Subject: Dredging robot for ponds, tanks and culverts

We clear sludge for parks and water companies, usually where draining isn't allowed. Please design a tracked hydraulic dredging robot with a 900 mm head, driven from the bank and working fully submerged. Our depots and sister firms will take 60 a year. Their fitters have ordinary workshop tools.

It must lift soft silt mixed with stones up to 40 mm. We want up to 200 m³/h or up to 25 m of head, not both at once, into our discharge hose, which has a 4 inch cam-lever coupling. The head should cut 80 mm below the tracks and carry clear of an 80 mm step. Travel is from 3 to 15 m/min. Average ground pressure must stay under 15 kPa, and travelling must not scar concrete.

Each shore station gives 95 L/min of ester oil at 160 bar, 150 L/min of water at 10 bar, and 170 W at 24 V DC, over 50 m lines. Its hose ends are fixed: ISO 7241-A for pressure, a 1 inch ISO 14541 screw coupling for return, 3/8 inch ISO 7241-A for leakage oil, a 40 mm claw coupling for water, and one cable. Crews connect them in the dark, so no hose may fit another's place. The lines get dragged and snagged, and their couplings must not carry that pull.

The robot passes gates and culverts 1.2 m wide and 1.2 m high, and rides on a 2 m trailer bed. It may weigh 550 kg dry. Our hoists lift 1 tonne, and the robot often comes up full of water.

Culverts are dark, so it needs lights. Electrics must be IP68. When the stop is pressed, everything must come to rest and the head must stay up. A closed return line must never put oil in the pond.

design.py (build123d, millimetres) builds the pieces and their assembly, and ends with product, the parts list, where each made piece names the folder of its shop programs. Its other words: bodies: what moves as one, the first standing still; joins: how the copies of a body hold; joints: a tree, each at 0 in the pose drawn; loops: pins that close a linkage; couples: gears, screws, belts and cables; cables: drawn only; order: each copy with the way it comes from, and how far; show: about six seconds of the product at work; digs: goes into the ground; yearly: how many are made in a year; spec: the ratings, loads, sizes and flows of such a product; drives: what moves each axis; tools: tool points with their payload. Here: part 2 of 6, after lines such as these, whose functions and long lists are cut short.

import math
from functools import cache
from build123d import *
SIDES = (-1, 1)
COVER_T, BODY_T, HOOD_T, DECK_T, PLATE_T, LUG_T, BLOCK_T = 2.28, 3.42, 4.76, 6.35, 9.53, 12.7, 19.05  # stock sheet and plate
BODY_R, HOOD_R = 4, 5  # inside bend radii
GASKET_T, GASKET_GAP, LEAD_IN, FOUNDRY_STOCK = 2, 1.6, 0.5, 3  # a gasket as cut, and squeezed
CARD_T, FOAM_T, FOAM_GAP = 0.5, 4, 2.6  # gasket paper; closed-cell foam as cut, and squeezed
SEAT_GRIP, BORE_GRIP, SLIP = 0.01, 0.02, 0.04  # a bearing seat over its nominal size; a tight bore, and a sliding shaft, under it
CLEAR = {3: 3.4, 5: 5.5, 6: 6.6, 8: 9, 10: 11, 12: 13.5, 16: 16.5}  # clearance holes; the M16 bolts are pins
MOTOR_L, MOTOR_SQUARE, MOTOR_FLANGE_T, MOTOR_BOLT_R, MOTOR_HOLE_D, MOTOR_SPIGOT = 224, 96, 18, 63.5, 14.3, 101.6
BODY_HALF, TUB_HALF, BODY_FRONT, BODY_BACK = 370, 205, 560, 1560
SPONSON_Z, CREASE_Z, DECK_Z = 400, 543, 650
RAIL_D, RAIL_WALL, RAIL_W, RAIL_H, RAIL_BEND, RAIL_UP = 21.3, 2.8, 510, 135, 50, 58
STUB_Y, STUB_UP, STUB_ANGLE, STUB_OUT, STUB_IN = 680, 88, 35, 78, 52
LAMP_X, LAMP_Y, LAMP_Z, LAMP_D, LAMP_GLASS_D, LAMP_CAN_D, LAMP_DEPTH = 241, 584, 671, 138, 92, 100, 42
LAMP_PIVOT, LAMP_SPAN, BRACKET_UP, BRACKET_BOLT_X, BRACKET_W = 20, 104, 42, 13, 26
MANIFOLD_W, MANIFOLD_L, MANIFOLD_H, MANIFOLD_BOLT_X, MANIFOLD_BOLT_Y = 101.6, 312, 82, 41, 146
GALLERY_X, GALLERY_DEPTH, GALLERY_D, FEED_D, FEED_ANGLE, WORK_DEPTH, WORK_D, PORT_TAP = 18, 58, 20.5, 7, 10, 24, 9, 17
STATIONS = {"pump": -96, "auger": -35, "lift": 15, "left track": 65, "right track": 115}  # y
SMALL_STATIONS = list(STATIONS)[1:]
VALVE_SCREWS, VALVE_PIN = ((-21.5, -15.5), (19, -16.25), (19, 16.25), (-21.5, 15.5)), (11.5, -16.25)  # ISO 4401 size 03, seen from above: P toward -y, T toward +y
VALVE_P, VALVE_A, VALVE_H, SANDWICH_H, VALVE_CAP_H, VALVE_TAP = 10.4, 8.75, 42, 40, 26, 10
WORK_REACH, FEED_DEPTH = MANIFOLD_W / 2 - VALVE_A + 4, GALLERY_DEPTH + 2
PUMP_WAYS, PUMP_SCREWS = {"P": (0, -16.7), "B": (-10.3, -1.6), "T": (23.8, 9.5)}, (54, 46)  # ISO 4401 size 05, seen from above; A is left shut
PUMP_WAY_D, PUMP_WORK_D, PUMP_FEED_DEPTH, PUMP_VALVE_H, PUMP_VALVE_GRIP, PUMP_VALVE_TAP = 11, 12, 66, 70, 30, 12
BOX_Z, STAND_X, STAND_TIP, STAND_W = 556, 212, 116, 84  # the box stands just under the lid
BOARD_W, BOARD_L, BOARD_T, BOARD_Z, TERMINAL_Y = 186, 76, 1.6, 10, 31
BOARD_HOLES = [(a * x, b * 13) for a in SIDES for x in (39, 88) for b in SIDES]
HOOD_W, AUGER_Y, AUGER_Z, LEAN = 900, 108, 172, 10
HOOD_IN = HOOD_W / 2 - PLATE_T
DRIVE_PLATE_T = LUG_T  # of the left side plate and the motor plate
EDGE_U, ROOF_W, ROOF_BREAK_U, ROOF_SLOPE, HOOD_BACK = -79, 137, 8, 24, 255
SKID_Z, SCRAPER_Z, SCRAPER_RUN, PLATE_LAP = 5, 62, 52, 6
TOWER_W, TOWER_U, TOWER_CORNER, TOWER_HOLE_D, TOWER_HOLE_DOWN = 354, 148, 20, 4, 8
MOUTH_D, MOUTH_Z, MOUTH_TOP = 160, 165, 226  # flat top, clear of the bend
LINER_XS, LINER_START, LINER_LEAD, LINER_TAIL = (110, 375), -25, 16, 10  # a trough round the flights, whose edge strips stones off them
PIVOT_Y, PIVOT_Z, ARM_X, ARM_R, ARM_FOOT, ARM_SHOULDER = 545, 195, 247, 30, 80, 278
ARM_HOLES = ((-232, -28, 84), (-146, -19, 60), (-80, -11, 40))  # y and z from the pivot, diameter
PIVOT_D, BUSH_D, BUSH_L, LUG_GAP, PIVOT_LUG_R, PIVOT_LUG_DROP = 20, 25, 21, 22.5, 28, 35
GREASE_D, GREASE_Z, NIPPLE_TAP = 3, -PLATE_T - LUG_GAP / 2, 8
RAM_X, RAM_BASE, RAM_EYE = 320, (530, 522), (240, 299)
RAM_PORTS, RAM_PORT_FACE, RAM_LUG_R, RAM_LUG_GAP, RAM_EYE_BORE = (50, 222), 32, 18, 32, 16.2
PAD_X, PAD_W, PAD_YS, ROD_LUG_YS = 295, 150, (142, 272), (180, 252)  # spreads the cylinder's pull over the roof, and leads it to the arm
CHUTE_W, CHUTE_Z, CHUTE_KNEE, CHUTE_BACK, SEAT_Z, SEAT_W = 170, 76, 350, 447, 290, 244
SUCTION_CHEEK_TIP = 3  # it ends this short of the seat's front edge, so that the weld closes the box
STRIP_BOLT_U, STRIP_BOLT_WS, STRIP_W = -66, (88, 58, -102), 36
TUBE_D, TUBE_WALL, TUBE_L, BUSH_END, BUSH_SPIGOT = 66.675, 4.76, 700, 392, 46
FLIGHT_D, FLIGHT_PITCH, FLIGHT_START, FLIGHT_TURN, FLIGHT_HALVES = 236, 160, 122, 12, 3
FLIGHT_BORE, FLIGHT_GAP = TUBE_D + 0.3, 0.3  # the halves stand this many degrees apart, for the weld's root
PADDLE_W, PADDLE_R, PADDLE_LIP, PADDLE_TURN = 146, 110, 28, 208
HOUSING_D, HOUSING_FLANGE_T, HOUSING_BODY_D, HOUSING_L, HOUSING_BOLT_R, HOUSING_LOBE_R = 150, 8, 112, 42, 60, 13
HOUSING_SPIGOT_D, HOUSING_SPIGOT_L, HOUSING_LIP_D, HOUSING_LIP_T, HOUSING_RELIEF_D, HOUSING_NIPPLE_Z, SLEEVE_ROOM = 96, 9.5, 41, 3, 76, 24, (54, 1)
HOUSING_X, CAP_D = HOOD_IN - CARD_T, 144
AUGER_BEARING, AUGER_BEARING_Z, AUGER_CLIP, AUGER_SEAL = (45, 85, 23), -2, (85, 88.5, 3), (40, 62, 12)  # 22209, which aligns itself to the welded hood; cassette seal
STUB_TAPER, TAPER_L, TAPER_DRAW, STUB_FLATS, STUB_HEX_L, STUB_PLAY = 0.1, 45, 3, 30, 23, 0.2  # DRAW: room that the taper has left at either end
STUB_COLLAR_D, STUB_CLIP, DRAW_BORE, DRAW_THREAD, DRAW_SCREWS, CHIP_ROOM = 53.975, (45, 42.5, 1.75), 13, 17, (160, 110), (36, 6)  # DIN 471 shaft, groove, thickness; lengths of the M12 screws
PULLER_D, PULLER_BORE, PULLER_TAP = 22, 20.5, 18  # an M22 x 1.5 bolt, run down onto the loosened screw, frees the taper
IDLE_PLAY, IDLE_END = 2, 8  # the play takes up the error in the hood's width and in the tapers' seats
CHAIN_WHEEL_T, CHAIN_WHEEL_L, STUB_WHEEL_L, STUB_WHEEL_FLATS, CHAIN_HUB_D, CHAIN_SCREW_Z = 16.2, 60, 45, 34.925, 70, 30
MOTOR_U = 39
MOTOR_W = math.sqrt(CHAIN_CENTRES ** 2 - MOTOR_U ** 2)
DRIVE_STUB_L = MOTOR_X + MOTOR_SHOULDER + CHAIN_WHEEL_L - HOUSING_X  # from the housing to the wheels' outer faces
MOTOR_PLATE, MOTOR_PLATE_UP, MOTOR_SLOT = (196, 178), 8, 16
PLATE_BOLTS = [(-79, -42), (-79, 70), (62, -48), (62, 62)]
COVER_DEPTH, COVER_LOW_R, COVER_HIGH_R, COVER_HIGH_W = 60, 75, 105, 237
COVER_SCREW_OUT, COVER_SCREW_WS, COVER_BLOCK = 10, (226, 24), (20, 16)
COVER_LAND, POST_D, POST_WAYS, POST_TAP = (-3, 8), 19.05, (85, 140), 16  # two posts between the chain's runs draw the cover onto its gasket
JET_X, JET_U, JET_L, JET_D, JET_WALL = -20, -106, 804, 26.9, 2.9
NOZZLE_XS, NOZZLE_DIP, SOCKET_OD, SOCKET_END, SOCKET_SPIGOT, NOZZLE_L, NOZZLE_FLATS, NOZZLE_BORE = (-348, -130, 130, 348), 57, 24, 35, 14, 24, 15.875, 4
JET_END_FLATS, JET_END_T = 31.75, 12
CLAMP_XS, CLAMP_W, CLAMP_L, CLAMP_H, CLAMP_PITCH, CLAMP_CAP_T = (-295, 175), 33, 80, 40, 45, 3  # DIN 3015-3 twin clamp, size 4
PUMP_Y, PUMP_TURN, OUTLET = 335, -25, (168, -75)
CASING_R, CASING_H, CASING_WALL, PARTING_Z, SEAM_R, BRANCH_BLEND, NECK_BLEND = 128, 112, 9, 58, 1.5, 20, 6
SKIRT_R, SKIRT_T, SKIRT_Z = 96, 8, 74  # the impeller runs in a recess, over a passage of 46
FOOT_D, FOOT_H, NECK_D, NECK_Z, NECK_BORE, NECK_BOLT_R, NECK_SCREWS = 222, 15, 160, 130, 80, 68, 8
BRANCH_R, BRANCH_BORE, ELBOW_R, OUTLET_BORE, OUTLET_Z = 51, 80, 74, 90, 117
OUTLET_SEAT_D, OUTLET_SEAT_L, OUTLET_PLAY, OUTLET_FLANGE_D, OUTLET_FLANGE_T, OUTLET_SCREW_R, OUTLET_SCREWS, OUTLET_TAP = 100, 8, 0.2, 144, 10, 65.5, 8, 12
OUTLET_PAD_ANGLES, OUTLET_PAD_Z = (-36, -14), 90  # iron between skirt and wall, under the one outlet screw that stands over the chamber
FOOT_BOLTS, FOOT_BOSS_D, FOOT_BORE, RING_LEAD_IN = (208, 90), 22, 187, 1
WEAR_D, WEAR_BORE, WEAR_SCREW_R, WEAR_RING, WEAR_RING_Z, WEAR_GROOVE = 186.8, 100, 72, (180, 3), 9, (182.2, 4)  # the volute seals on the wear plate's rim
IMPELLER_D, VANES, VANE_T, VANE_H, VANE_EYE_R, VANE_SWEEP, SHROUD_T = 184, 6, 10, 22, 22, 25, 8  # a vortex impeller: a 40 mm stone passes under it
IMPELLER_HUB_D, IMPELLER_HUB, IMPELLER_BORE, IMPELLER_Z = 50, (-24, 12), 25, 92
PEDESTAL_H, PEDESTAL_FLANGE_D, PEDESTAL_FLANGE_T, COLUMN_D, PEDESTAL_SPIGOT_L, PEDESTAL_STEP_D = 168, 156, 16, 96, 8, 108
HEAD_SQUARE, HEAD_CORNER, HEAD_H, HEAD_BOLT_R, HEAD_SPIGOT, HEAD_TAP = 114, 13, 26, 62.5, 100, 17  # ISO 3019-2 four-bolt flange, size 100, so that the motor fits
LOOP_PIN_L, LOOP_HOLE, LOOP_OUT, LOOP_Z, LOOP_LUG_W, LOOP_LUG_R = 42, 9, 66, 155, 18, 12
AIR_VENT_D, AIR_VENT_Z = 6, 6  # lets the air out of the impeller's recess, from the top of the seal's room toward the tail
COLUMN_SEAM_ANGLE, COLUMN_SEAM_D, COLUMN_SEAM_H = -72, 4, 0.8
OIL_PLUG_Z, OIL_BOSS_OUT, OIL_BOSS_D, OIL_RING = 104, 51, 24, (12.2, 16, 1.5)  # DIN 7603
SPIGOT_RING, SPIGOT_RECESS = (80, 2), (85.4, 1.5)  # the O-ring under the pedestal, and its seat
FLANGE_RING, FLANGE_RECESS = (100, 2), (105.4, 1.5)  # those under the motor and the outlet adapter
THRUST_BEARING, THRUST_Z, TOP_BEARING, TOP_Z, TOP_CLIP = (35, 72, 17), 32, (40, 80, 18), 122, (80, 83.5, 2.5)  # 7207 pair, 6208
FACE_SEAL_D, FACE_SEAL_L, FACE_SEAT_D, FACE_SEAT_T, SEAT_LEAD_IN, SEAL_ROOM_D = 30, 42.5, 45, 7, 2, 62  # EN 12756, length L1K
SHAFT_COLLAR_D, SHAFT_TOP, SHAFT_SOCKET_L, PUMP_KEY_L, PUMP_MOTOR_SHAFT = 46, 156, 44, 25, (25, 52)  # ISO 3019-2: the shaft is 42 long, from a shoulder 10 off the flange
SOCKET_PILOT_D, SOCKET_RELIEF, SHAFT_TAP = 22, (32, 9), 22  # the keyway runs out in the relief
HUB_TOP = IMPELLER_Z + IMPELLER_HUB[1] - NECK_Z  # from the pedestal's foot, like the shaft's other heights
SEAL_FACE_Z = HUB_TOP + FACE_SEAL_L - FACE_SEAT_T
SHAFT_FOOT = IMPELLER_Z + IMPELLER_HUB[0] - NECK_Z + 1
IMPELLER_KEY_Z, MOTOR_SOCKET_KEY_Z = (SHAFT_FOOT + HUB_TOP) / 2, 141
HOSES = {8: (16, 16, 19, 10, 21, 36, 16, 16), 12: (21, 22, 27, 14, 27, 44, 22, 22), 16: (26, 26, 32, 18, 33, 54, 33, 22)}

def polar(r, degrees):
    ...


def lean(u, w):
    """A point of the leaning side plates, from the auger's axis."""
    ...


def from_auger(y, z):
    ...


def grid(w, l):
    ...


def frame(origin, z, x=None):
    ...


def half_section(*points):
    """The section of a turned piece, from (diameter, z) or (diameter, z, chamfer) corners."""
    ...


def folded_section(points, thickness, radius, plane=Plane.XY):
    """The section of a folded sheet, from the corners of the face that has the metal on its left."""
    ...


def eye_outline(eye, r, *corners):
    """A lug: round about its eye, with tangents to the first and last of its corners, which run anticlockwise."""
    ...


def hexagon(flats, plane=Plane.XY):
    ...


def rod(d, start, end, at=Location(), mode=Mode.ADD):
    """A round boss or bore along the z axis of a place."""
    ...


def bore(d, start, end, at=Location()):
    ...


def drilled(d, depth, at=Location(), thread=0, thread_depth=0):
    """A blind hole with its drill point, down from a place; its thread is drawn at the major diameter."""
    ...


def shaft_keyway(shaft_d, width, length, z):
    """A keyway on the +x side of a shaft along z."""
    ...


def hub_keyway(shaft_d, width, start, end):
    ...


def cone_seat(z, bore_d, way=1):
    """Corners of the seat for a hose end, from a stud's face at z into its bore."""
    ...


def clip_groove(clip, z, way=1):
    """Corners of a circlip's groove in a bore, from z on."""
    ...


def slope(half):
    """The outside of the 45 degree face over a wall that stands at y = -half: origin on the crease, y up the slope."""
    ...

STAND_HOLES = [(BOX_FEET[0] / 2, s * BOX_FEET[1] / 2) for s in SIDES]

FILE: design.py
def box_stand_blank():
    with BuildPart() as stand:
        extrude(folded_section([(STAND_X, SPONSON_Z + BODY_T - BOX_Z), (STAND_X, 0), (STAND_TIP, 0)], HOOD_T, HOOD_R, Plane.XZ), amount=STAND_W / 2, both=True)
    return stand.part


@cache
def make_box_stand():
    with BuildPart() as stand:
        add(box_stand_blank())
        with Locations(*STAND_HOLES):
            Hole(6 / 2)
    return stand.part


@cache
def make_ram_lug():
    crease = Vector(BODY_FRONT - RAM_BASE[0], CREASE_Z - RAM_BASE[1])
    with BuildPart() as lug:
        extrude(eye_outline((0, 0), RAM_LUG_R, crease + (0, -85), crease, crease + (18, 18), crease + (14, 22)), amount=LUG_T, dir=(0, 0, 1))
        Hole(CLEAR[16] / 2)
    return lug.part


@cache
def make_rail():
    with BuildPart() as rail:
        with BuildLine(Plane.XZ) as path:
            FilletPolyline((-RAIL_W / 2, 0), (-RAIL_W / 2, RAIL_H), (RAIL_W / 2, RAIL_H), (RAIL_W / 2, 0), radius=RAIL_BEND)
        with BuildSketch(Plane((-RAIL_W / 2, 0, 0))):
            Circle(RAIL_D / 2)
            Circle(RAIL_D / 2 - RAIL_WALL, mode=Mode.SUBTRACT)
        sweep(path=path.line)
    return rail.part


WATER_BORE, STUB_THREAD_L = 14, 14


@cache
def make_water_stub():
    d = HOSES[16][1]
    with BuildPart() as stub:
        revolve(half_section(*cone_seat(-STUB_IN, WATER_BORE, -1)[::-1], (d, -STUB_IN, 1), (d, STUB_OUT, 1), *cone_seat(STUB_OUT, WATER_BORE)), Axis.Z)
    return stub.part


FRONT = Pos(0, BODY_FRONT, SPONSON_Z)
BACK = Pos(0, BODY_BACK, SPONSON_Z) * Rot(0, 0, 180)
FRONT_SLOPE, BACK_SLOPE = FRONT * slope(0).location, BACK * slope(0).location
LAMP_EYE = Plane(FRONT_SLOPE * Pos(0, BRACKET_UP)).to_local_coords(Vector(0, LAMP_Y + LAMP_PIVOT, LAMP_Z))


@cache
def make_lamp_bracket():
    half, foot, top = LAMP_SPAN / 2 + BODY_T, 14, LAMP_EYE.Z + BRACKET_W
    with BuildPart() as bracket:
        extrude(folded_section([(-half, top), (-half, 0), (half, 0), (half, top)], BODY_T, BODY_R, Plane.XZ), amount=2 * top, both=True)
        knee = BODY_T + BODY_R + 10
        side = eye_outline((LAMP_EYE.Y, LAMP_EYE.Z), BRACKET_W / 2, (foot, knee), (foot, 0), (foot + 36, 0), (foot + 36, knee))
        extrude(Plane.YZ * side, amount=half, both=True, mode=Mode.INTERSECT)
        with BuildSketch():
            with Locations((0, 4)):
                RectangleRounded(2 * BRACKET_BOLT_X + 22, 30, 3)
        extrude(amount=BODY_T)
        with GridLocations(2 * BRACKET_BOLT_X, 1, 2, 1):
            Hole(CLEAR[6] / 2)
        bore(CLEAR[6], -half, half, frame((0, LAMP_EYE.Y, LAMP_EYE.Z), (1, 0, 0)))
    return bracket.part


def gallery_mouths():
    """Both ends of the pressure (-x) and tank (+x) galleries."""
    return [frame((s * GALLERY_X, end * MANIFOLD_L / 2, MANIFOLD_H - GALLERY_DEPTH), (0, end, 0)) for end in SIDES for s in SIDES]


def work_port(station, side):
    """The pump has its feed on the left, and on the right its return, straight into the tank gallery."""
    aside, depth = (0, WORK_DEPTH) if station != "pump" else (PUMP_WAYS["B"][1], WORK_DEPTH) if side < 0 else (0, GALLERY_DEPTH)
    return frame((side * MANIFOLD_W / 2, STATIONS[station] + aside, MANIFOLD_H - depth), (side, 0, 0), (0, -1, 0))


def on_face(station, x, y):
    return Pos(x, STATIONS[station] + y, MANIFOLD_H)


def feed_mouths():
    """The P and T holes that lean toward their galleries: place, diameter, depth."""
    small = [(on_face(station, 0, s * VALVE_P) * Rot(0, -s * FEED_ANGLE, 0), FEED_D, FEED_DEPTH) for station in SMALL_STATIONS for s in SIDES]
    return [*small, (on_face("pump", *PUMP_WAYS["P"]) * Rot(0, FEED_ANGLE, 0), PUMP_WAY_D, PUMP_FEED_DEPTH)]


PUMP_REACHES = {-1: (PUMP_WORK_D, MANIFOLD_W / 2 + PUMP_WAYS["B"][0] + 3), 1: (GALLERY_D, MANIFOLD_W / 2 - GALLERY_X - 3)}  # by side: drill, depth
PUMP_DROPS, VALVE_PIN_HOLE = {"B": WORK_DEPTH + 2, "T": GALLERY_DEPTH - 2}, (4, 5)


@cache
def make_manifold():
    with BuildPart() as block:
        Box(MANIFOLD_W, MANIFOLD_L, MANIFOLD_H, align=(Align.CENTER, Align.CENTER, Align.MIN))
        for mouth in gallery_mouths()[:2]:
            bore(GALLERY_D, -MANIFOLD_L, 0, mouth)
        for mouth in gallery_mouths():
            bore(22, -PORT_TAP, 0, mouth)
        for mouth, d, depth in feed_mouths():
            drilled(d, depth, mouth)
        for side in SIDES:
            for station in STATIONS:
                drilled(GALLERY_D, PORT_TAP + 4, work_port(station, side), 22, PORT_TAP)
                drilled(*(PUMP_REACHES[side] if station == "pump" else (WORK_D, WORK_REACH)), work_port(station, side))
            for station in SMALL_STATIONS:
                drilled(FEED_D, WORK_DEPTH - 1, on_face(station, side * VALVE_A, 0))
        for station in SMALL_STATIONS:
            drilled(*VALVE_PIN_HOLE, on_face(station, *VALVE_PIN))
            for screw in VALVE_SCREWS:
                drilled(4.2, VALVE_TAP + 3, on_face(station, *screw), 5, VALVE_TAP)
        for port, depth in PUMP_DROPS.items():
            drilled(PUMP_WAY_D, depth, on_face("pump", *PUMP_WAYS[port]))
        for screw in grid(*PUMP_SCREWS):
            drilled(5, PUMP_VALVE_TAP + 3, on_face("pump", *screw), 6, PUMP_VALVE_TAP)
        with Locations(*grid(2 * MANIFOLD_BOLT_X, 2 * MANIFOLD_BOLT_Y)):
            Hole(CLEAR[8] / 2)
    return block.part


@cache
def make_driver_board():
    with BuildPart() as board:
        with BuildSketch():
            Rectangle(BOARD_W, BOARD_L)
            with Locations(*BOARD_HOLES):
                Circle(3.2 / 2, mode=Mode.SUBTRACT)
        extrude(amount=BOARD_T)
    return board.part


# ---------------------------------------------------------------- hood, drawn from the auger's axis
ROOF_BREAK = lean(ROOF_BREAK_U, ROOF_W)


def on_roof(y=None, z=None):
    """The point of the roof's rear slope at this y or z of the robot."""
    fall = math.tan(math.radians(ROOF_SLOPE))
    run = y - AUGER_Y - ROOF_BREAK.X if z is None else (ROOF_BREAK.Y + AUGER_Z - z) / fall
    return ROOF_BREAK + (run, -run * fall)


CLAMP_U = JET_U + CLAMP_PITCH / 2
HEAD = Rot(0, 0, -LEAN)


@cache
def make_hood_shell():
    outside = [from_auger(HOOD_BACK - SCRAPER_RUN, SCRAPER_Z - SCRAPER_RUN), from_auger(HOOD_BACK, SCRAPER_Z), on_roof(HOOD_BACK), ROOF_BREAK, lean(EDGE_U, ROOF_W)]
    with BuildPart() as shell:
        extrude(folded_section(outside, HOOD_T, HOOD_R), amount=HOOD_IN, both=True)
        with BuildSketch(Plane.YZ.offset(HOOD_BACK - AUGER_Y)):
            with Locations((MOUTH_Z - AUGER_Z, 0)):
                Circle(MOUTH_D / 2)
            split(bisect_by=Plane.YZ.offset(MOUTH_TOP - AUGER_Z), keep=Keep.BOTTOM)
        extrude(amount=HOOD_T + 1, both=True, mode=Mode.SUBTRACT)
        with Locations(*[HEAD * Pos(CLAMP_U, ROOF_W, x) for x in CLAMP_XS]):
            Box(CLAMP_L, 3 * HOOD_T, CLAMP_W + 0.4, mode=Mode.SUBTRACT)  # notches for the clamp feet
    return shell.part


LINER_R = ROOF_BREAK.dot(polar(1, 90 - ROOF_SLOPE)) - HOOD_T - BODY_T / 2  # of its middle


@cache
def make_trough_liner():
    """Its lip stands on the back wall, and its tail lies on the roof; x is the way to the start of its arc."""
    sweep_, start = 90 - ROOF_SLOPE - LINER_START, math.radians(LINER_START)
    wall = (HOOD_BACK - HOOD_T - AUGER_Y + (BODY_T / 2 - LINER_LEAD) * math.sin(start)) / math.cos(start)
    with BuildPart() as liner:
        with BuildSketch():
            with BuildLine():
                FilletPolyline((wall, -LINER_LEAD), (LINER_R, -LINER_LEAD), (LINER_R, 0), radius=BODY_R + BODY_T / 2)
                trough = CenterArc((0, 0), LINER_R, 0, sweep_)
                PolarLine(trough @ 1, LINER_TAIL, sweep_ + 90)
            trace(line_width=BODY_T)
        extrude(amount=(LINER_XS[1] - LINER_XS[0]) / 2, both=True)
    return liner.part


def side_plate(thickness, *top):
    toe = lean(EDGE_U, (SKID_Z - AUGER_Z + EDGE_U * math.sin(math.radians(LEAN))) / math.cos(math.radians(LEAN)))
    with BuildPart() as plate:
        with BuildSketch() as outline:
            Polygon(toe, from_auger(HOOD_BACK - SCRAPER_RUN + 10, SKID_Z), from_auger(HOOD_BACK + PLATE_LAP, SCRAPER_Z - 8), *top, align=None)
            fillet(outline.vertices(), 6)
            Circle(HOUSING_SPIGOT_D / 2 + 0.2, mode=Mode.SUBTRACT)
            with PolarLocations(HOUSING_BOLT_R, 4, 45):
                Circle(CLEAR[10] / 2, mode=Mode.SUBTRACT)
        extrude(amount=thickness)
    return plate.part


def motor_way(bolt_d):
    """The slot that the motor's chain wheel slides in, and the holes for the motor plate."""
    with BuildSketch() as way_:
        SlotCenterToCenter(MOTOR_SLOT, CHAIN_HUB_D + 6, rotation=90)
        with Locations(*PLATE_BOLTS):
            Circle(bolt_d / 2)
    return way_.sketch


@cache
def make_left_side_plate():
    c = TOWER_CORNER
    with BuildPart() as plate:
        add(side_plate(DRIVE_PLATE_T, from_auger(HOOD_BACK + PLATE_LAP, 235), lean(TOWER_U, ROOF_W), lean(TOWER_U, TOWER_W - c), lean(TOWER_U - c, TOWER_W), lean(EDGE_U + c, TOWER_W), lean(EDGE_U, TOWER_W - c)))
        extrude(HEAD * Pos(MOTOR_U, MOTOR_W) * motor_way(10), amount=DRIVE_PLATE_T, mode=Mode.SUBTRACT)
        with Locations(lean((EDGE_U + TOWER_U) / 2, TOWER_W - TOWER_HOLE_DOWN)):
            Hole(TOWER_HOLE_D / 2)
    return plate.part


@cache
def make_right_side_plate():
    lap = Vector(0, PLATE_LAP)
    with BuildPart() as plate:
        add(side_plate(PLATE_T, on_roof(HOOD_BACK + PLATE_LAP) + lap, ROOF_BREAK + lap, lean(EDGE_U, ROOF_W + PLATE_LAP)))
        with Locations(*[lean(STRIP_BOLT_U, w) for w in STRIP_BOLT_WS]):
            Hole(CLEAR[8] / 2)
    return plate.part


@cache
def make_edge_strip():
    top, low = max(STRIP_BOLT_WS) + 16, min(STRIP_BOLT_WS) - 16
    with BuildPart() as strip:
        with BuildSketch():
            with Locations((12 - STRIP_W / 2, (top + low) / 2)):
                RectangleRounded(STRIP_W, top - low, 4)
            with Locations((-STRIP_BOLT_U, 0)):
                Circle(CAP_D / 2 + 1, mode=Mode.SUBTRACT)  # clears the bearing cap
            with Locations(*[(0, w) for w in STRIP_BOLT_WS]):
                Circle(CLEAR[8] / 2, mode=Mode.SUBTRACT)
        extrude(amount=DECK_T)
    return strip.part


@cache
def make_arm():
    """Its root lies on the hood's back wall, and its shoulder under the pad."""
    pivot = from_auger(PIVOT_Y, PIVOT_Z)
    with BuildPart() as arm:
        extrude(eye_outline((0, 0), ARM_R, *[p - pivot for p in (on_roof(ARM_SHOULDER), on_roof(HOOD_BACK), from_auger(HOOD_BACK, ARM_FOOT))]), amount=BLOCK_T, dir=(0, 0, 1))
        Hole(BUSH_D / 2)
        for y, z, d in ARM_HOLES:
            bore(d, 0, BLOCK_T, Pos(y, z))
    return arm.part


@cache
def make_rod_lug():
    front, rear = [on_roof(y) + polar(PLATE_T, 90 - ROOF_SLOPE) - from_auger(*RAM_EYE) for y in ROD_LUG_YS]
    with BuildPart() as lug:
        extrude(eye_outline((0, 0), RAM_LUG_R, front + (2, 5), front, rear), amount=LUG_T, dir=(0, 0, 1))
        Hole(CLEAR[16] / 2)
    return lug.part


@cache
def make_lug_pad():
    with BuildPart() as pad:
        with BuildSketch():
            RectangleRounded(PAD_W, (on_roof(PAD_YS[0]) - on_roof(PAD_YS[1])).length, 8)
        extrude(amount=PLATE_T)
    return pad.part


SEAT_FRONT = on_roof(z=SEAT_Z - PLATE_T)
CHUTE = [from_auger(HOOD_BACK, CHUTE_Z), from_auger(CHUTE_KNEE, CHUTE_Z), from_auger(CHUTE_BACK, CHUTE_Z + CHUTE_BACK - CHUTE_KNEE), from_auger(CHUTE_BACK, SEAT_Z - PLATE_T)]


@cache
def make_suction_chute():
    with BuildPart() as chute:
        extrude(folded_section(CHUTE, HOOD_T, HOOD_R), amount=CHUTE_W / 2, both=True)
    return chute.part


@cache
def make_suction_cheek():
    laps = (0, -PLATE_LAP), (PLATE_LAP / 2, -PLATE_LAP), (PLATE_LAP, -PLATE_LAP / 2), (PLATE_LAP, 0)
    with BuildPart() as cheek:
        with BuildSketch():
            Polygon(*[p + lap for p, lap in zip(CHUTE, laps)], SEAT_FRONT + (SUCTION_CHEEK_TIP, 0), on_roof(SEAT_FRONT.X + AUGER_Y + SUCTION_CHEEK_TIP), on_roof(HOOD_BACK), align=None)
        extrude(amount=HOOD_T)
    return cheek.part


@cache
def make_pump_seat():
    front, back = SEAT_FRONT.X + AUGER_Y - PUMP_Y, CHUTE_BACK + 12 - PUMP_Y
    with BuildPart() as seat:
        with BuildSketch():
            with Locations((0, (front + back) / 2)):
                RectangleRounded(SEAT_W, back - front, 5)
            Circle(WEAR_BORE / 2 + 2, mode=Mode.SUBTRACT)
            with Locations(*grid(*FOOT_BOLTS)):
                Circle(CLEAR[8] / 2, mode=Mode.SUBTRACT)
            with PolarLocations(WEAR_SCREW_R, 3, 90):
                Circle(6 / 2, mode=Mode.SUBTRACT)
        extrude(amount=PLATE_T)
    return seat.part


@cache
def make_clamp_foot():
    with BuildPart() as foot:
        with BuildSketch():
            Rectangle(CLAMP_L, CLAMP_W)
            Circle(8 / 2, mode=Mode.SUBTRACT)
        extrude(amount=LUG_T)
    return foot.part


@cache
def make_cover_block():  # it ends short of the chain's plane
    with BuildPart() as block:
        with BuildSketch():
            with Locations((0, COVER_SCREW_OUT - COVER_BLOCK[1] / 2)):
                Rectangle(*COVER_BLOCK)
            Circle(6 / 2, mode=Mode.SUBTRACT)
        extrude(amount=DECK_T)
    return block.part


POST_L, CHAIN_ANGLE = COVER_DEPTH - COVER_T, math.degrees(math.atan2(MOTOR_W, MOTOR_U))
POSTS = [polar(way_, CHAIN_ANGLE) for way_ in POST_WAYS]


@cache
def make_cover_post():
    with BuildPart() as post:
        rod(POST_D, 0, POST_L)
        drilled(6.8, POST_TAP + 3, Pos(0, 0, POST_L), 8, POST_TAP)
    return post.part


@cache
def make_motor_plate():
    with BuildPart() as plate:
        with BuildSketch():
            with Locations((0, MOTOR_PLATE_UP)):
                RectangleRounded(*MOTOR_PLATE, 5)
            Circle(MOTOR_SPIGOT / 2 + 0.2, mode=Mode.SUBTRACT)
            with PolarLocations(MOTOR_BOLT_R, 4):
                Circle(12 / 2, mode=Mode.SUBTRACT)
            with Locations(*PLATE_BOLTS):
                SlotCenterToCenter(MOTOR_SLOT, CLEAR[10], rotation=90, mode=Mode.SUBTRACT)  # chain tension
        extrude(amount=DRIVE_PLATE_T)
    return plate.part


@cache
def make_plate_gasket():
    with BuildPart() as gasket:
        with BuildSketch():
            with Locations((0, MOTOR_PLATE_UP)):
                RectangleRounded(*MOTOR_PLATE, 5)
            add(motor_way(CLEAR[10]), mode=Mode.SUBTRACT)
        extrude(amount=CARD_T)
    return gasket.part


def motor_flange():
    with BuildSketch() as flange:
        RectangleRounded(MOTOR_BOLT_R * math.sqrt(2) + 26, MOTOR_BOLT_R * math.sqrt(2) + 26, 13, rotation=45)
        with PolarLocations(MOTOR_BOLT_R, 4):
            Circle(MOTOR_HOLE_D / 2, mode=Mode.SUBTRACT)
    return flange.sketch


@cache
def make_motor_gasket():
    with BuildPart() as gasket:
        extrude(motor_flange(), amount=CARD_T)
        Hole(MOTOR_SPIGOT / 2 + 0.2)
    return gasket.part


COVER_HIGH = Vector(COVER_HIGH_R - COVER_LOW_R, COVER_HIGH_W)
COVER_REAR = -2 * math.degrees(math.atan2(COVER_HIGH.X, COVER_HIGH.Y))  # the way that the cover's rear side faces
COVER_SCREWS = [frame(polar(COVER_LOW_R, a) + polar(w, a + way * 90), polar(1, a), polar(1, a + 90)) for a, way in ((180, -1), (COVER_REAR, 1)) for w in COVER_SCREW_WS]


def cover_outline(inset=0):
    low, high = COVER_LOW_R - inset, COVER_HIGH_R - inset
    with BuildSketch() as outline:
        with BuildLine():
            Line(polar(low, COVER_REAR), COVER_HIGH + polar(high, COVER_REAR))
            ThreePointArc(*[COVER_HIGH + polar(high, a) for a in (COVER_REAR, 90, 180)])
            Line(COVER_HIGH + polar(high, 180), polar(low, 180))
            ThreePointArc(*[polar(low, a) for a in (180, 270, COVER_REAR)])
        make_face()
    return outline.sketch


COVER_SEAM_W, COVER_SEAM_GAP = 120, 0.4


@cache
def make_cover_band():
    with BuildPart() as band:
        extrude(Pos(0, 0, -POST_L) * (cover_outline() - cover_outline(COVER_T)), amount=POST_L - FOAM_GAP, dir=(0, 0, 1))
        with Locations(Rot(0, 0, COVER_REAR) * Pos(COVER_LOW_R, COVER_SEAM_W)):
            Box(4 * COVER_T, COVER_SEAM_GAP, 2 * COVER_DEPTH, mode=Mode.SUBTRACT)  # welded seam
        for screw in COVER_SCREWS:
            bore(CLEAR[6], -2 * COVER_T, 1, Pos(0, 0, -COVER_SCREW_OUT) * screw)
    return band.part


@cache
def make_cover_face():
    with BuildPart() as face:
        extrude(cover_outline(COVER_T / 2), amount=COVER_T, dir=(0, 0, 1))
        with Locations(*POSTS):
            Hole(CLEAR[8] / 2)
    return face.part


@cache
def make_cover_gasket():  # keeps the case's grease in and the mud out
    with BuildPart() as gasket:
        extrude(cover_outline(COVER_LAND[0]) - cover_outline(COVER_LAND[1]), amount=-FOAM_T, dir=(0, 0, 1))
        with Locations(*[screw * Pos(0, 0, -COVER_T - DECK_T) for screw in COVER_SCREWS]):
            Box(COVER_BLOCK[0] + 1, 4 * FOAM_T, 2 * DECK_T, mode=Mode.SUBTRACT)
    return gasket.part


# ---------------------------------------------------------------- auger
@cache
def make_auger_tube():
    with BuildPart() as tube:
        with BuildSketch():
            Circle(TUBE_D / 2)
            Circle(TUBE_D / 2 - TUBE_WALL, mode=Mode.SUBTRACT)
        extrude(amount=TUBE_L / 2, both=True)
    return tube.part


AUGER_BUSH_L, AUGER_SPIGOT_D = BUSH_END - TUBE_L / 2, 56.8
TAPER_TIP_D = AUGER_SEAL[0] - STUB_TAPER * TAPER_L
TAPER_TIP_Z = AUGER_BUSH_L + TAPER_DRAW - TAPER_L  # from the tube's end, like the bush's other heights
SOCKET_MOUTH_Z, SOCKET_FLOOR_Z = TAPER_TIP_Z - TAPER_DRAW, TAPER_TIP_Z - STUB_HEX_L - CHIP_ROOM[1]


def auger_bush_blank():
    """From the mouth: the taper, a bore for the hexagon, room for the broach's chips, and a floor for the screw."""
    d, (room, width), draw = STUB_FLATS + STUB_PLAY, CHIP_ROOM, STUB_TAPER * TAPER_DRAW
    inside = (AUGER_SEAL[0] - draw, AUGER_BUSH_L, LEAD_IN), (TAPER_TIP_D - draw, SOCKET_MOUTH_Z), (d, SOCKET_MOUTH_Z, 1), (d, SOCKET_FLOOR_Z + width), (room, SOCKET_FLOOR_Z + width), (room, SOCKET_FLOOR_Z + 1), (d, SOCKET_FLOOR_Z + 1), (d, SOCKET_FLOOR_Z), (12, SOCKET_FLOOR_Z)
    with BuildPart() as bush:
        revolve(half_section((12, -BUSH_SPIGOT), (AUGER_SPIGOT_D, -BUSH_SPIGOT, 1), (AUGER_SPIGOT_D, 0), (TUBE_D, 0), (TUBE_D, AUGER_BUSH_L, 1), *inside), Axis.Z)
    return bush.part


@cache
def make_auger_bush():
    with BuildPart() as bush:
        add(auger_bush_blank())
        extrude(hexagon(STUB_FLATS + STUB_PLAY, Plane.XY.offset(SOCKET_MOUTH_Z)), amount=SOCKET_FLOOR_Z + 2 - SOCKET_MOUTH_Z, mode=Mode.SUBTRACT)
    return bush.part

def flight_face(side, inner=FLIGHT_BORE / 2, outer=FLIGHT_D / 2):
    """One face of a flight in a plane through the axis: it stands further off where the helix is steep, so that the plate keeps its thickness."""
    radii = [inner * (outer / inner) ** (k / 6) for k in range(7)]
    return [(r, side * HOOD_T / 2 * math.hypot(1, FLIGHT_PITCH / (2 * math.pi * r))) for r in radii]


def half_flight(left):
    with BuildPart() as flight:
        with BuildLine() as path:
            Helix(FLIGHT_PITCH, FLIGHT_PITCH * (180 - FLIGHT_GAP) / 360, FLIGHT_D / 2, lefthand=left)
        with BuildSketch(Plane.XZ):
            with BuildLine():
                faces = [Spline(*flight_face(side)) for side in SIDES]
                for end in (0, 1):
                    Line(faces[0] @ end, faces[1] @ end)
            make_face()
        sweep(path=path.line, is_frenet=True)
    return flight.part


@cache
def make_left_flight():
    return half_flight(True)


@cache
def make_right_flight():
    return half_flight(False)


@cache
def make_paddle():
    half = PADDLE_W / 2
    with BuildPart() as paddle:
        extrude(folded_section([(PADDLE_LIP, half), (0, half), (0, -half), (PADDLE_LIP, -half)], HOOD_T, HOOD_R, Plane.YZ), amount=PADDLE_R, dir=(1, 0, 0))
        with BuildSketch():  # the lips reach down to the tube; the cut is straight through the bends
            Circle(TUBE_D / 2)
            Rectangle(TUBE_D, 2 * (HOOD_T + HOOD_R + 1))
        extrude(amount=PADDLE_W, both=True, mode=Mode.SUBTRACT)
    return paddle.part


def housing_outline(stock=0):
    with BuildSketch() as outline:
        Circle(HOUSING_BODY_D / 2 + stock)
        with PolarLocations(HOUSING_BOLT_R, 4, 45):
            Circle(HOUSING_LOBE_R + stock / 10)
        fillet([v for v in outline.vertices() if abs(v.Y) > 1], 9)
    return outline.sketch


HOUSING_NIPPLE_SEAT, HOUSING_GREASE_L = frame((HOUSING_BODY_D / 2, 0, HOUSING_NIPPLE_Z), (1, 0, 0), (0, 0, 1)), (HOUSING_BODY_D - HOUSING_RELIEF_D) / 2 + 1


@cache
def make_bearing_housing():
    """Its nipple feeds the room between seal and bearing, and through the bearing the chain case. The lip keeps rope and weed off the seal, and clears its turning sleeve."""
    seat, seal, lip = AUGER_BEARING[1], AUGER_SEAL[1], HOUSING_L - HOUSING_LIP_T
    shoulder, mouth, (room, gap) = AUGER_BEARING_Z + AUGER_BEARING[2], lip - AUGER_SEAL[2], SLEEVE_ROOM
    with BuildPart() as housing:
        revolve(half_section((seat, -HOUSING_SPIGOT_L, LEAD_IN), (HOUSING_SPIGOT_D, -HOUSING_SPIGOT_L, 1), (HOUSING_SPIGOT_D, 0), (HOUSING_D, 0), (HOUSING_D, HOUSING_L), (HOUSING_LIP_D, HOUSING_L),
                             (HOUSING_LIP_D, lip + gap), (room, lip + gap), (room, lip), (seal, lip), (seal, mouth, 1), (HOUSING_RELIEF_D, mouth), (HOUSING_RELIEF_D, shoulder), (seat, shoulder), *clip_groove(AUGER_CLIP, AUGER_BEARING_Z, -1)), Axis.Z)
        with BuildSketch(Plane.XY.offset(HOUSING_FLANGE_T)):
            Circle(HOUSING_D)
            add(housing_outline(), mode=Mode.SUBTRACT)
        extrude(amount=HOUSING_L, mode=Mode.SUBTRACT)
        with PolarLocations(HOUSING_BOLT_R, 4, 45):
            Hole(CLEAR[10] / 2)
        drilled(5, HOUSING_GREASE_L, HOUSING_NIPPLE_SEAT, 6, NIPPLE_TAP)
    return housing.part


def housing_disc(thickness):
    with BuildPart() as disc:
        with BuildSketch():
            Circle(CAP_D / 2)
            with PolarLocations(HOUSING_BOLT_R, 4, 45):
                Circle(CLEAR[10] / 2, mode=Mode.SUBTRACT)
        extrude(amount=thickness)
    return disc.part


@cache
def make_bearing_cap():
    return housing_disc(BODY_T)


@cache
def make_housing_gasket():
    with BuildPart() as gasket:
        add(housing_disc(CARD_T))
        Hole(HOUSING_SPIGOT_D / 2 + 0.2)
    return gasket.part


STUB_HEX_Z = TUBE_L / 2 + TAPER_TIP_Z - HOUSING_X  # outward from the housing's face
STUB_REACH, DRAW_HEAD_ZS = STUB_HEX_L - STUB_HEX_Z, [TUBE_L / 2 + SOCKET_FLOOR_Z - DRAW_THREAD + length - HOUSING_X for length in DRAW_SCREWS]
STUB_COLLAR_Z, STUB_WHEEL_D = DRIVE_STUB_L - STUB_WHEEL_L, 41


def stub_clip_z(play):
    return play - AUGER_BEARING_Z - AUGER_BEARING[2]


def stub_blank(play, head, top, *outboard):
    """As turned: the taper, which leads the seal's sleeve onto its land; the bearing's seat between a circlip and the collar, which stand play outboard; and the screw's way, with its head's seat."""
    land, seat, clip = AUGER_SEAL[0], AUGER_BEARING[0] + SEAT_GRIP, stub_clip_z(play)
    groove = clip_groove((seat, *STUB_CLIP[1:]), clip, -1)[::-1]
    inside = (PULLER_D, top), (PULLER_D, top - PULLER_TAP), (PULLER_BORE, top - PULLER_TAP), (PULLER_BORE, head), (DRAW_BORE, head), (DRAW_BORE, -STUB_REACH)
    with BuildPart() as stub:
        revolve(half_section(*inside, (TAPER_TIP_D, -STUB_REACH, 3), (TAPER_TIP_D, STUB_HEX_Z), (land, STUB_HEX_Z + TAPER_L), (land, clip - 4.5), (seat, clip - 4.5, LEAD_IN), *groove,
                             (seat, play - AUGER_BEARING_Z), (STUB_COLLAR_D, play - AUGER_BEARING_Z), *outboard), Axis.Z)
    return stub.part


def idle_stub_blank():
    return stub_blank(IDLE_PLAY, DRAW_HEAD_ZS[1], IDLE_END, (STUB_COLLAR_D, IDLE_END, LEAD_IN))


def drive_stub_blank():
    return stub_blank(0, DRAW_HEAD_ZS[0], DRIVE_STUB_L, (STUB_COLLAR_D, STUB_COLLAR_Z), (STUB_WHEEL_D, STUB_COLLAR_Z), (STUB_WHEEL_D, DRIVE_STUB_L, 3))


def auger_stub(blank, *hexagons):
    """Flats by (size, from, to)."""
    with BuildPart() as stub:
        add(blank)
        for flats, start, stop in ((STUB_FLATS, -STUB_REACH, STUB_HEX_Z), *hexagons):
            with BuildSketch(Plane.XY.offset(start)):
                Circle(STUB_COLLAR_D)
                add(hexagon(flats), mode=Mode.SUBTRACT)
            extrude(amount=stop - start, mode=Mode.SUBTRACT)
    return stub.part


@cache
def make_idle_stub():
    return auger_stub(idle_stub_blank())


@cache
def make_drive_stub():
    return auger_stub(drive_stub_blank(), (STUB_WHEEL_FLATS - SLIP, STUB_COLLAR_Z, DRIVE_STUB_L))


# ---------------------------------------------------------------- jet bar
@cache
def make_jet_pipe():
    with BuildPart() as pipe:
        with BuildSketch():
            Circle(JET_D / 2)
            Circle(JET_D / 2 - JET_WALL, mode=Mode.SUBTRACT)
        extrude(amount=JET_L / 2, both=True)
        for z in NOZZLE_XS:
            bore(SOCKET_SPIGOT, 0, JET_D, frame((0, 0, z), (1, 0, 0)))
    return pipe.part


JET_SPIGOT_D, JET_SPIGOT_L, JET_STUD_L = 20.8, 8, 16
RELIEF_W, JET_RELIEF_D, NOZZLE_RELIEF_D = 4, 23.7, 9.4  # DIN 76 thread reliefs


@cache
def make_jet_end():
    d, top = HOSES[16][1], JET_END_T + JET_STUD_L
    with BuildPart() as end:
        revolve(half_section((WATER_BORE, -JET_SPIGOT_L), (JET_SPIGOT_D, -JET_SPIGOT_L, LEAD_IN), (JET_SPIGOT_D, 0), (40, 0), (40, JET_END_T), (JET_RELIEF_D, JET_END_T), (JET_RELIEF_D, JET_END_T + RELIEF_W), (d, JET_END_T + RELIEF_W), (d, top, 1), *cone_seat(top, WATER_BORE)), Axis.Z)
        extrude(hexagon(JET_END_FLATS), amount=top, both=True, mode=Mode.INTERSECT)
    return end.part


SOCKET_L, SOCKET_SPIGOT_L, SOCKET_TAP, NOZZLE_STUD_L = SOCKET_END - JET_D / 2, 4, 19, 16


@cache
def make_nozzle_socket():
    spigot = SOCKET_SPIGOT - 0.2
    with BuildPart() as socket:
        revolve(half_section((10.2, -SOCKET_SPIGOT_L), (spigot, -SOCKET_SPIGOT_L), (spigot, 0), (SOCKET_OD, 0), (SOCKET_OD, SOCKET_L, 1), (12, SOCKET_L), (12, SOCKET_L - SOCKET_TAP), (10.2, SOCKET_L - SOCKET_TAP)), Axis.Z)
    return socket.part


@cache
def make_nozzle():
    with BuildPart() as nozzle:
        revolve(half_section((NOZZLE_BORE, -NOZZLE_STUD_L), (12, -NOZZLE_STUD_L, 1), (12, -RELIEF_W), (NOZZLE_RELIEF_D, -RELIEF_W), (NOZZLE_RELIEF_D, 0), (19, 0), (19, 9), (9, NOZZLE_L), (NOZZLE_BORE, NOZZLE_L)), Axis.Z)
        extrude(hexagon(NOZZLE_FLATS), amount=NOZZLE_L, both=True, mode=Mode.INTERSECT)
    return nozzle.part


# ---------------------------------------------------------------- slurry pump
ELBOW = Pos(*OUTLET)
BRANCH = frame((0, OUTLET[1], PARTING_Z), (1, 0, 0), (0, 1, 0))
NECK_BOLTS, FOOT_TAP, NECK_TAP, TAP_ROOM = [polar(NECK_BOLT_R, (k + 0.5) * 360 / NECK_SCREWS) for k in range(NECK_SCREWS)], 14, 17, 3
NECK_HOLES = [point.rotate(Axis.Z, PUMP_TURN) + (0, 0, NECK_Z) for point in NECK_BOLTS]
OUTLET_BOLTS = [polar(OUTLET_SCREW_R, (k + 0.5) * 360 / OUTLET_SCREWS) for k in range(OUTLET_SCREWS)]
OUTLET_HOLES = [point + (*OUTLET, OUTLET_Z) for point in OUTLET_BOLTS]


def rounded_drum(r, low, high, under, over, draft=0.0):
    """The section of a drum with rounded edges, drafted both ways from the volute's parting."""
    with BuildSketch(Plane.XZ) as section:
        Polygon((0, low), (r - draft * (PARTING_Z - low), low), (r, PARTING_Z), (r - draft * (high - PARTING_Z), high), (0, high), align=None)
        for z, radius in ((low, under), (high, over)):
            fillet([v for v in section.vertices() if v.X > 0 and abs(v.Y - z) < 0.01], radius)
    return section.sketch


def volute_outside(stock=0):
    draft = math.tan(math.radians(2))
    with BuildPart() as elbow:
        with BuildSketch(Plane.XZ):
            with BuildLine():
                bowl = EllipticalCenterArc((0, PARTING_Z), ELBOW_R, PARTING_Z - 1, start_angle=-90, arc_size=90)
                Polyline(bowl @ 1, (ELBOW_R - draft * (OUTLET_Z + stock - PARTING_Z), OUTLET_Z + stock), (0, OUTLET_Z + stock), bowl @ 0)
            make_face()
        revolve(axis=Axis.Z)
    with BuildPart() as outside:
        revolve(rounded_drum(CASING_R, FOOT_H, CASING_H, 5, 20, draft), Axis.Z)
        rod(2 * BRANCH_R, 0, OUTLET[0], BRANCH)
        fillet(outside.edges(Select.NEW).filter_by_position(Axis.Z, 2 * FOOT_H, CASING_H), BRANCH_BLEND)
        add(ELBOW * elbow.part)
        with Locations((*OUTLET, PARTING_Z)):
            Torus(ELBOW_R, SEAM_R)  # the bead along the parting
        revolve(half_section((0, 90), (NECK_D + 2 * draft * (NECK_Z - 90), 90), (NECK_D - 2 * draft * stock, NECK_Z + stock), (0, NECK_Z + stock)), Axis.Z)
        fillet(outside.edges(Select.NEW), NECK_BLEND)
        revolve(half_section((0, -stock), (FOOT_D - 2 - 2 * draft * stock, -stock), (FOOT_D - 2 + 2 * draft * 30, 30), (0, 30)), Axis.Z)
        with Locations(*[(x, y, -stock) for x, y in grid(*FOOT_BOLTS)]):
            Cone(FOOT_BOSS_D / 2 - draft * stock, FOOT_BOSS_D / 2 + draft * 20, 20 + stock, align=(Align.CENTER, Align.CENTER, Align.MIN))
    return outside.part


def volute_room(stock=0, prints=1):
    """A round chamber, as vortex pumps have, with the skirt of the impeller's recess hanging into it, and its three mouths."""
    with BuildPart() as room:
        revolve(rounded_drum(CASING_R - CASING_WALL, FOOT_H + CASING_WALL, CASING_H - CASING_WALL, 10, 11, math.tan(math.radians(2))), Axis.Z)
        pad = half_section((2 * SKIRT_R + 2, OUTLET_PAD_Z), (2 * CASING_R, OUTLET_PAD_Z), (2 * CASING_R, CASING_H), (2 * SKIRT_R + 2, CASING_H))
        revolve(Rot(0, 0, OUTLET_PAD_ANGLES[0]) * pad, Axis.Z, OUTLET_PAD_ANGLES[1] - OUTLET_PAD_ANGLES[0], mode=Mode.SUBTRACT)
        rod(BRANCH_BORE, 0, OUTLET[0], BRANCH)
        revolve(half_section((2 * SKIRT_R + 1, SKIRT_Z, 1), (2 * (SKIRT_R + SKIRT_T) - 1, SKIRT_Z, 1), (2 * (SKIRT_R + SKIRT_T) + 1, CASING_H), (2 * SKIRT_R - 1, CASING_H)), Axis.Z, mode=Mode.SUBTRACT)
        with Locations((*OUTLET, PARTING_Z)):
            Sphere(OUTLET_BORE / 2 + 1)
        rod(OUTLET_BORE, PARTING_Z, OUTLET_Z + prints, ELBOW)
        rod(FOOT_BORE - 2 * stock, -prints, 40)
        rod(NECK_BORE - 2 * stock, 80, NECK_Z + prints)
    return room.part


@cache
def make_volute():
    with BuildPart() as volute:
        add(volute_outside())
        add(volute_room(), mode=Mode.SUBTRACT)
        bore(OUTLET_SEAT_D, OUTLET_Z - OUTLET_SEAT_L, OUTLET_Z, ELBOW)
        bore(FLANGE_RECESS[0], OUTLET_Z - FLANGE_RECESS[1], OUTLET_Z, ELBOW)
        bore(SPIGOT_RECESS[0], NECK_Z - SPIGOT_RECESS[1], NECK_Z)
        revolve(half_section((0, 0), (FOOT_BORE + 2 * RING_LEAD_IN, 0), (FOOT_BORE, RING_LEAD_IN), (0, RING_LEAD_IN)), Axis.Z, mode=Mode.SUBTRACT)
        for x, y in grid(*FOOT_BOLTS):
            drilled(6.8, FOOT_TAP + TAP_ROOM, frame((x, y, 0), (0, 0, -1)), 8, FOOT_TAP)
        for point in NECK_HOLES:
            drilled(6.8, NECK_TAP + TAP_ROOM, Pos(point), 8, NECK_TAP)
        for point in OUTLET_HOLES:
            drilled(5, OUTLET_TAP + TAP_ROOM, Pos(point), 6, OUTLET_TAP)
    return volute.part


WEAR_SINK_D = 13.6


@cache
def make_wear_plate():
    with BuildPart() as plate:
        groove = clip_groove((WEAR_D, WEAR_GROOVE[0], WEAR_GROOVE[1] - 0.1), WEAR_RING_Z - WEAR_GROOVE[1] / 2)
        revolve(half_section((WEAR_BORE, 0), (WEAR_D, 0), *groove, (WEAR_D, BLOCK_T, 1), (WEAR_BORE, BLOCK_T)), Axis.Z)
        with Locations((0, 0, BLOCK_T)):
            with PolarLocations(WEAR_SCREW_R, 3, 90):
                CounterSinkHole(CLEAR[6] / 2, WEAR_SINK_D / 2, counter_sink_angle=90)
    return plate.part


def impeller_blank(stock=0):
    """Shroud, hub and shallow vanes, drafted from the shroud's underside; stock lies on the hub's faces."""
    tip, (low, high), hub = IMPELLER_D / 2 - VANE_T / 2 - 2, IMPELLER_HUB, IMPELLER_HUB_D
    with BuildPart() as blank:
        revolve(half_section((0, low - stock), (hub - stock / 12, low - stock), (hub - low / 12, 0), (IMPELLER_D, 0), (IMPELLER_D - 1, SHROUD_T), (hub + 2, SHROUD_T), (hub - stock / 2, high + stock), (0, high + stock)), Axis.Z)
        with BuildLine(mode=Mode.PRIVATE) as camber:
            ThreePointArc(polar(VANE_EYE_R, 0), polar((VANE_EYE_R + tip) / 2, -VANE_SWEEP / 2), polar(tip, -VANE_SWEEP))
        with BuildSketch():
            with PolarLocations(0, VANES):
                SlotArc(camber.edge(), VANE_T)
        extrude(amount=-VANE_H, taper=1.5)
    return blank.part


@cache
def make_impeller():
    low, high = IMPELLER_HUB
    with BuildPart() as impeller:
        add(impeller_blank())
        bore(IMPELLER_BORE + 0.02, low, high)
        hub_keyway(IMPELLER_BORE, 8, low, high)
    return impeller.part


def pedestal_blank(boss_stock=0):
    """Flange, column and square head, drafted for a parting through the axis."""
    foot, under, half, spigot = -PEDESTAL_SPIGOT_L, PEDESTAL_H - HEAD_H, HEAD_SQUARE / 2, NECK_BORE - SLIP
    with BuildPart() as lug:
        with BuildSketch(Plane((0, half - 6, LOOP_Z), (1, 0, 0), (0, 1, 0))):
            RectangleRounded(LOOP_LUG_W, HEAD_H - 2, 4)
        extrude(amount=LOOP_OUT + 2 * LOOP_LUG_R - half, taper=2)
        with BuildSketch(Plane.YZ):
            with Locations((LOOP_OUT, LOOP_Z)):
                Circle(LOOP_LUG_R)
                Rectangle(half, HEAD_H, align=(Align.MAX, Align.CENTER))
        extrude(amount=LOOP_LUG_W, both=True, mode=Mode.INTERSECT)
    with BuildPart() as blank:
        with BuildSketch(Plane.XY.offset(under - 3)) as head:
            Polygon((half + 1, 0), (half, half), (-half, half), (-half - 1, 0), (-half, -half), (half, -half), align=None)
            fillet([v for v in head.vertices() if abs(v.Y) > 1], HEAD_CORNER)
        extrude(amount=HEAD_H + 3)
        revolve(half_section((0, under - 3), (2 * HEAD_SQUARE, under + 1), (2 * HEAD_SQUARE, under - 3)), Axis.Z, mode=Mode.SUBTRACT)
        revolve(half_section((0, foot), (spigot, foot), (spigot, 0), (PEDESTAL_FLANGE_D, 0), (PEDESTAL_FLANGE_D, PEDESTAL_FLANGE_T), (PEDESTAL_STEP_D, PEDESTAL_FLANGE_T),
                             (PEDESTAL_STEP_D, PEDESTAL_FLANGE_T + FOUNDRY_STOCK + 1), (COLUMN_D - 1, PEDESTAL_FLANGE_T + 14), (COLUMN_D - 1, under + 2), (0, under + 2)), Axis.Z)
        rod(COLUMN_SEAM_D, PEDESTAL_FLANGE_T, under + 2, Pos(polar((COLUMN_D - 1 - COLUMN_SEAM_D) / 2 + COLUMN_SEAM_H, COLUMN_SEAM_ANGLE)))
        with PolarLocations(0, 2):
            add(lug.part)
        with BuildSketch(Plane((0, 8 - COLUMN_D / 2, OIL_PLUG_Z), (1, 0, 0), (0, -1, 0))):
            Circle(OIL_BOSS_D / 2)
        extrude(amount=OIL_BOSS_OUT + boss_stock - COLUMN_D / 2 + 8, taper=3)
    return blank.part


PEDESTAL_RELIEF_D, PEDESTAL_THROAT_D = 60, 36
AIR_VENT, AIR_VENT_L = frame((0, PEDESTAL_FLANGE_D / 2, AIR_VENT_Z), (0, 1, 0)), (PEDESTAL_FLANGE_D - SEAL_ROOM_D) / 2 + 1


@cache
def make_pedestal():
    seat, foot, top = THRUST_BEARING[1] - BORE_GRIP, -PEDESTAL_SPIGOT_L, TOP_BEARING[1] - BORE_GRIP
    pair, clip, recess = THRUST_Z + 2 * THRUST_BEARING[2], TOP_Z + TOP_BEARING[2], PEDESTAL_H - FLANGE_RECESS[1]
    mouth_d, floor, pilot = FACE_SEAT_D + 2 * SEAT_LEAD_IN * math.tan(math.radians(20)), SEAL_FACE_Z + FACE_SEAT_T, PEDESTAL_H - PEDESTAL_SPIGOT_L - 1
    with BuildPart() as pedestal:
        add(pedestal_blank())
        revolve(half_section((0, foot), (SEAL_ROOM_D, foot), (SEAL_ROOM_D, SEAL_FACE_Z), (mouth_d, SEAL_FACE_Z), (FACE_SEAT_D, SEAL_FACE_Z + SEAT_LEAD_IN), (FACE_SEAT_D, floor), (PEDESTAL_THROAT_D, floor),
                             (PEDESTAL_THROAT_D, THRUST_Z - 4), (PEDESTAL_RELIEF_D, THRUST_Z - 4), (PEDESTAL_RELIEF_D, THRUST_Z), (seat, THRUST_Z), (seat, pair + 2), (seat + 1, pair + 4), (seat + 1, TOP_Z - 8),
                             (top, TOP_Z - 4), *clip_groove((top, *TOP_CLIP[1:]), clip), (top, pilot - 2), (top + 2, pilot), (HEAD_SPIGOT, pilot), (HEAD_SPIGOT, recess, LEAD_IN), (FLANGE_RECESS[0], recess), (FLANGE_RECESS[0], PEDESTAL_H), (0, PEDESTAL_H)), Axis.Z, mode=Mode.SUBTRACT)
        for point in NECK_BOLTS:
            bore(CLEAR[8], 0, PEDESTAL_FLANGE_T, Pos(point))
        for k in range(4):
            drilled(8.5, HEAD_TAP + TAP_ROOM, Pos(polar(HEAD_BOLT_R, 45 + 90 * k) + (0, 0, PEDESTAL_H)), 10, HEAD_TAP)
        for side in SIDES:
            bore(LOOP_HOLE, -LOOP_LUG_W, LOOP_LUG_W, frame((0, side * LOOP_OUT, LOOP_Z), (1, 0, 0)))
        bore(12, 0, OIL_BOSS_OUT + 1, frame((0, 0, OIL_PLUG_Z), (0, -1, 0)))
        drilled(AIR_VENT_D, AIR_VENT_L, AIR_VENT)
    return pedestal.part


@cache
def make_pump_shaft():
    low, high, socket = THRUST_BEARING[0] + SEAT_GRIP, TOP_BEARING[0] + SEAT_GRIP, PUMP_MOTOR_SHAFT[0] + 0.03
    collar, floor = THRUST_Z + 2 * THRUST_BEARING[2], SHAFT_TOP - SHAFT_SOCKET_L
    with BuildPart() as shaft:
        revolve(half_section((0, SHAFT_FOOT), (IMPELLER_BORE, SHAFT_FOOT, LEAD_IN), (IMPELLER_BORE, HUB_TOP), (FACE_SEAL_D, HUB_TOP, LEAD_IN), (FACE_SEAL_D, THRUST_Z - 2), (low, THRUST_Z - 2, LEAD_IN), (low, collar),
                             (SHAFT_COLLAR_D, collar), (SHAFT_COLLAR_D, TOP_Z), (high, TOP_Z), (high, SHAFT_TOP, 1), (socket, SHAFT_TOP, LEAD_IN), (socket, floor), (0, floor)), Axis.Z)
        drilled(SOCKET_PILOT_D, SHAFT_SOCKET_L, Pos(0, 0, SHAFT_TOP))
        drilled(8.5, SHAFT_TAP + 4, frame((0, 0, SHAFT_FOOT), (0, 0, -1)), 10, SHAFT_TAP)
        shaft_keyway(IMPELLER_BORE, 8, PUMP_KEY_L, IMPELLER_KEY_Z)
        bore(SOCKET_RELIEF[0], floor + 1, floor + SOCKET_RELIEF[1])
        hub_keyway(PUMP_MOTOR_SHAFT[0], 8, floor + 1, SHAFT_TOP)
    return shaft.part
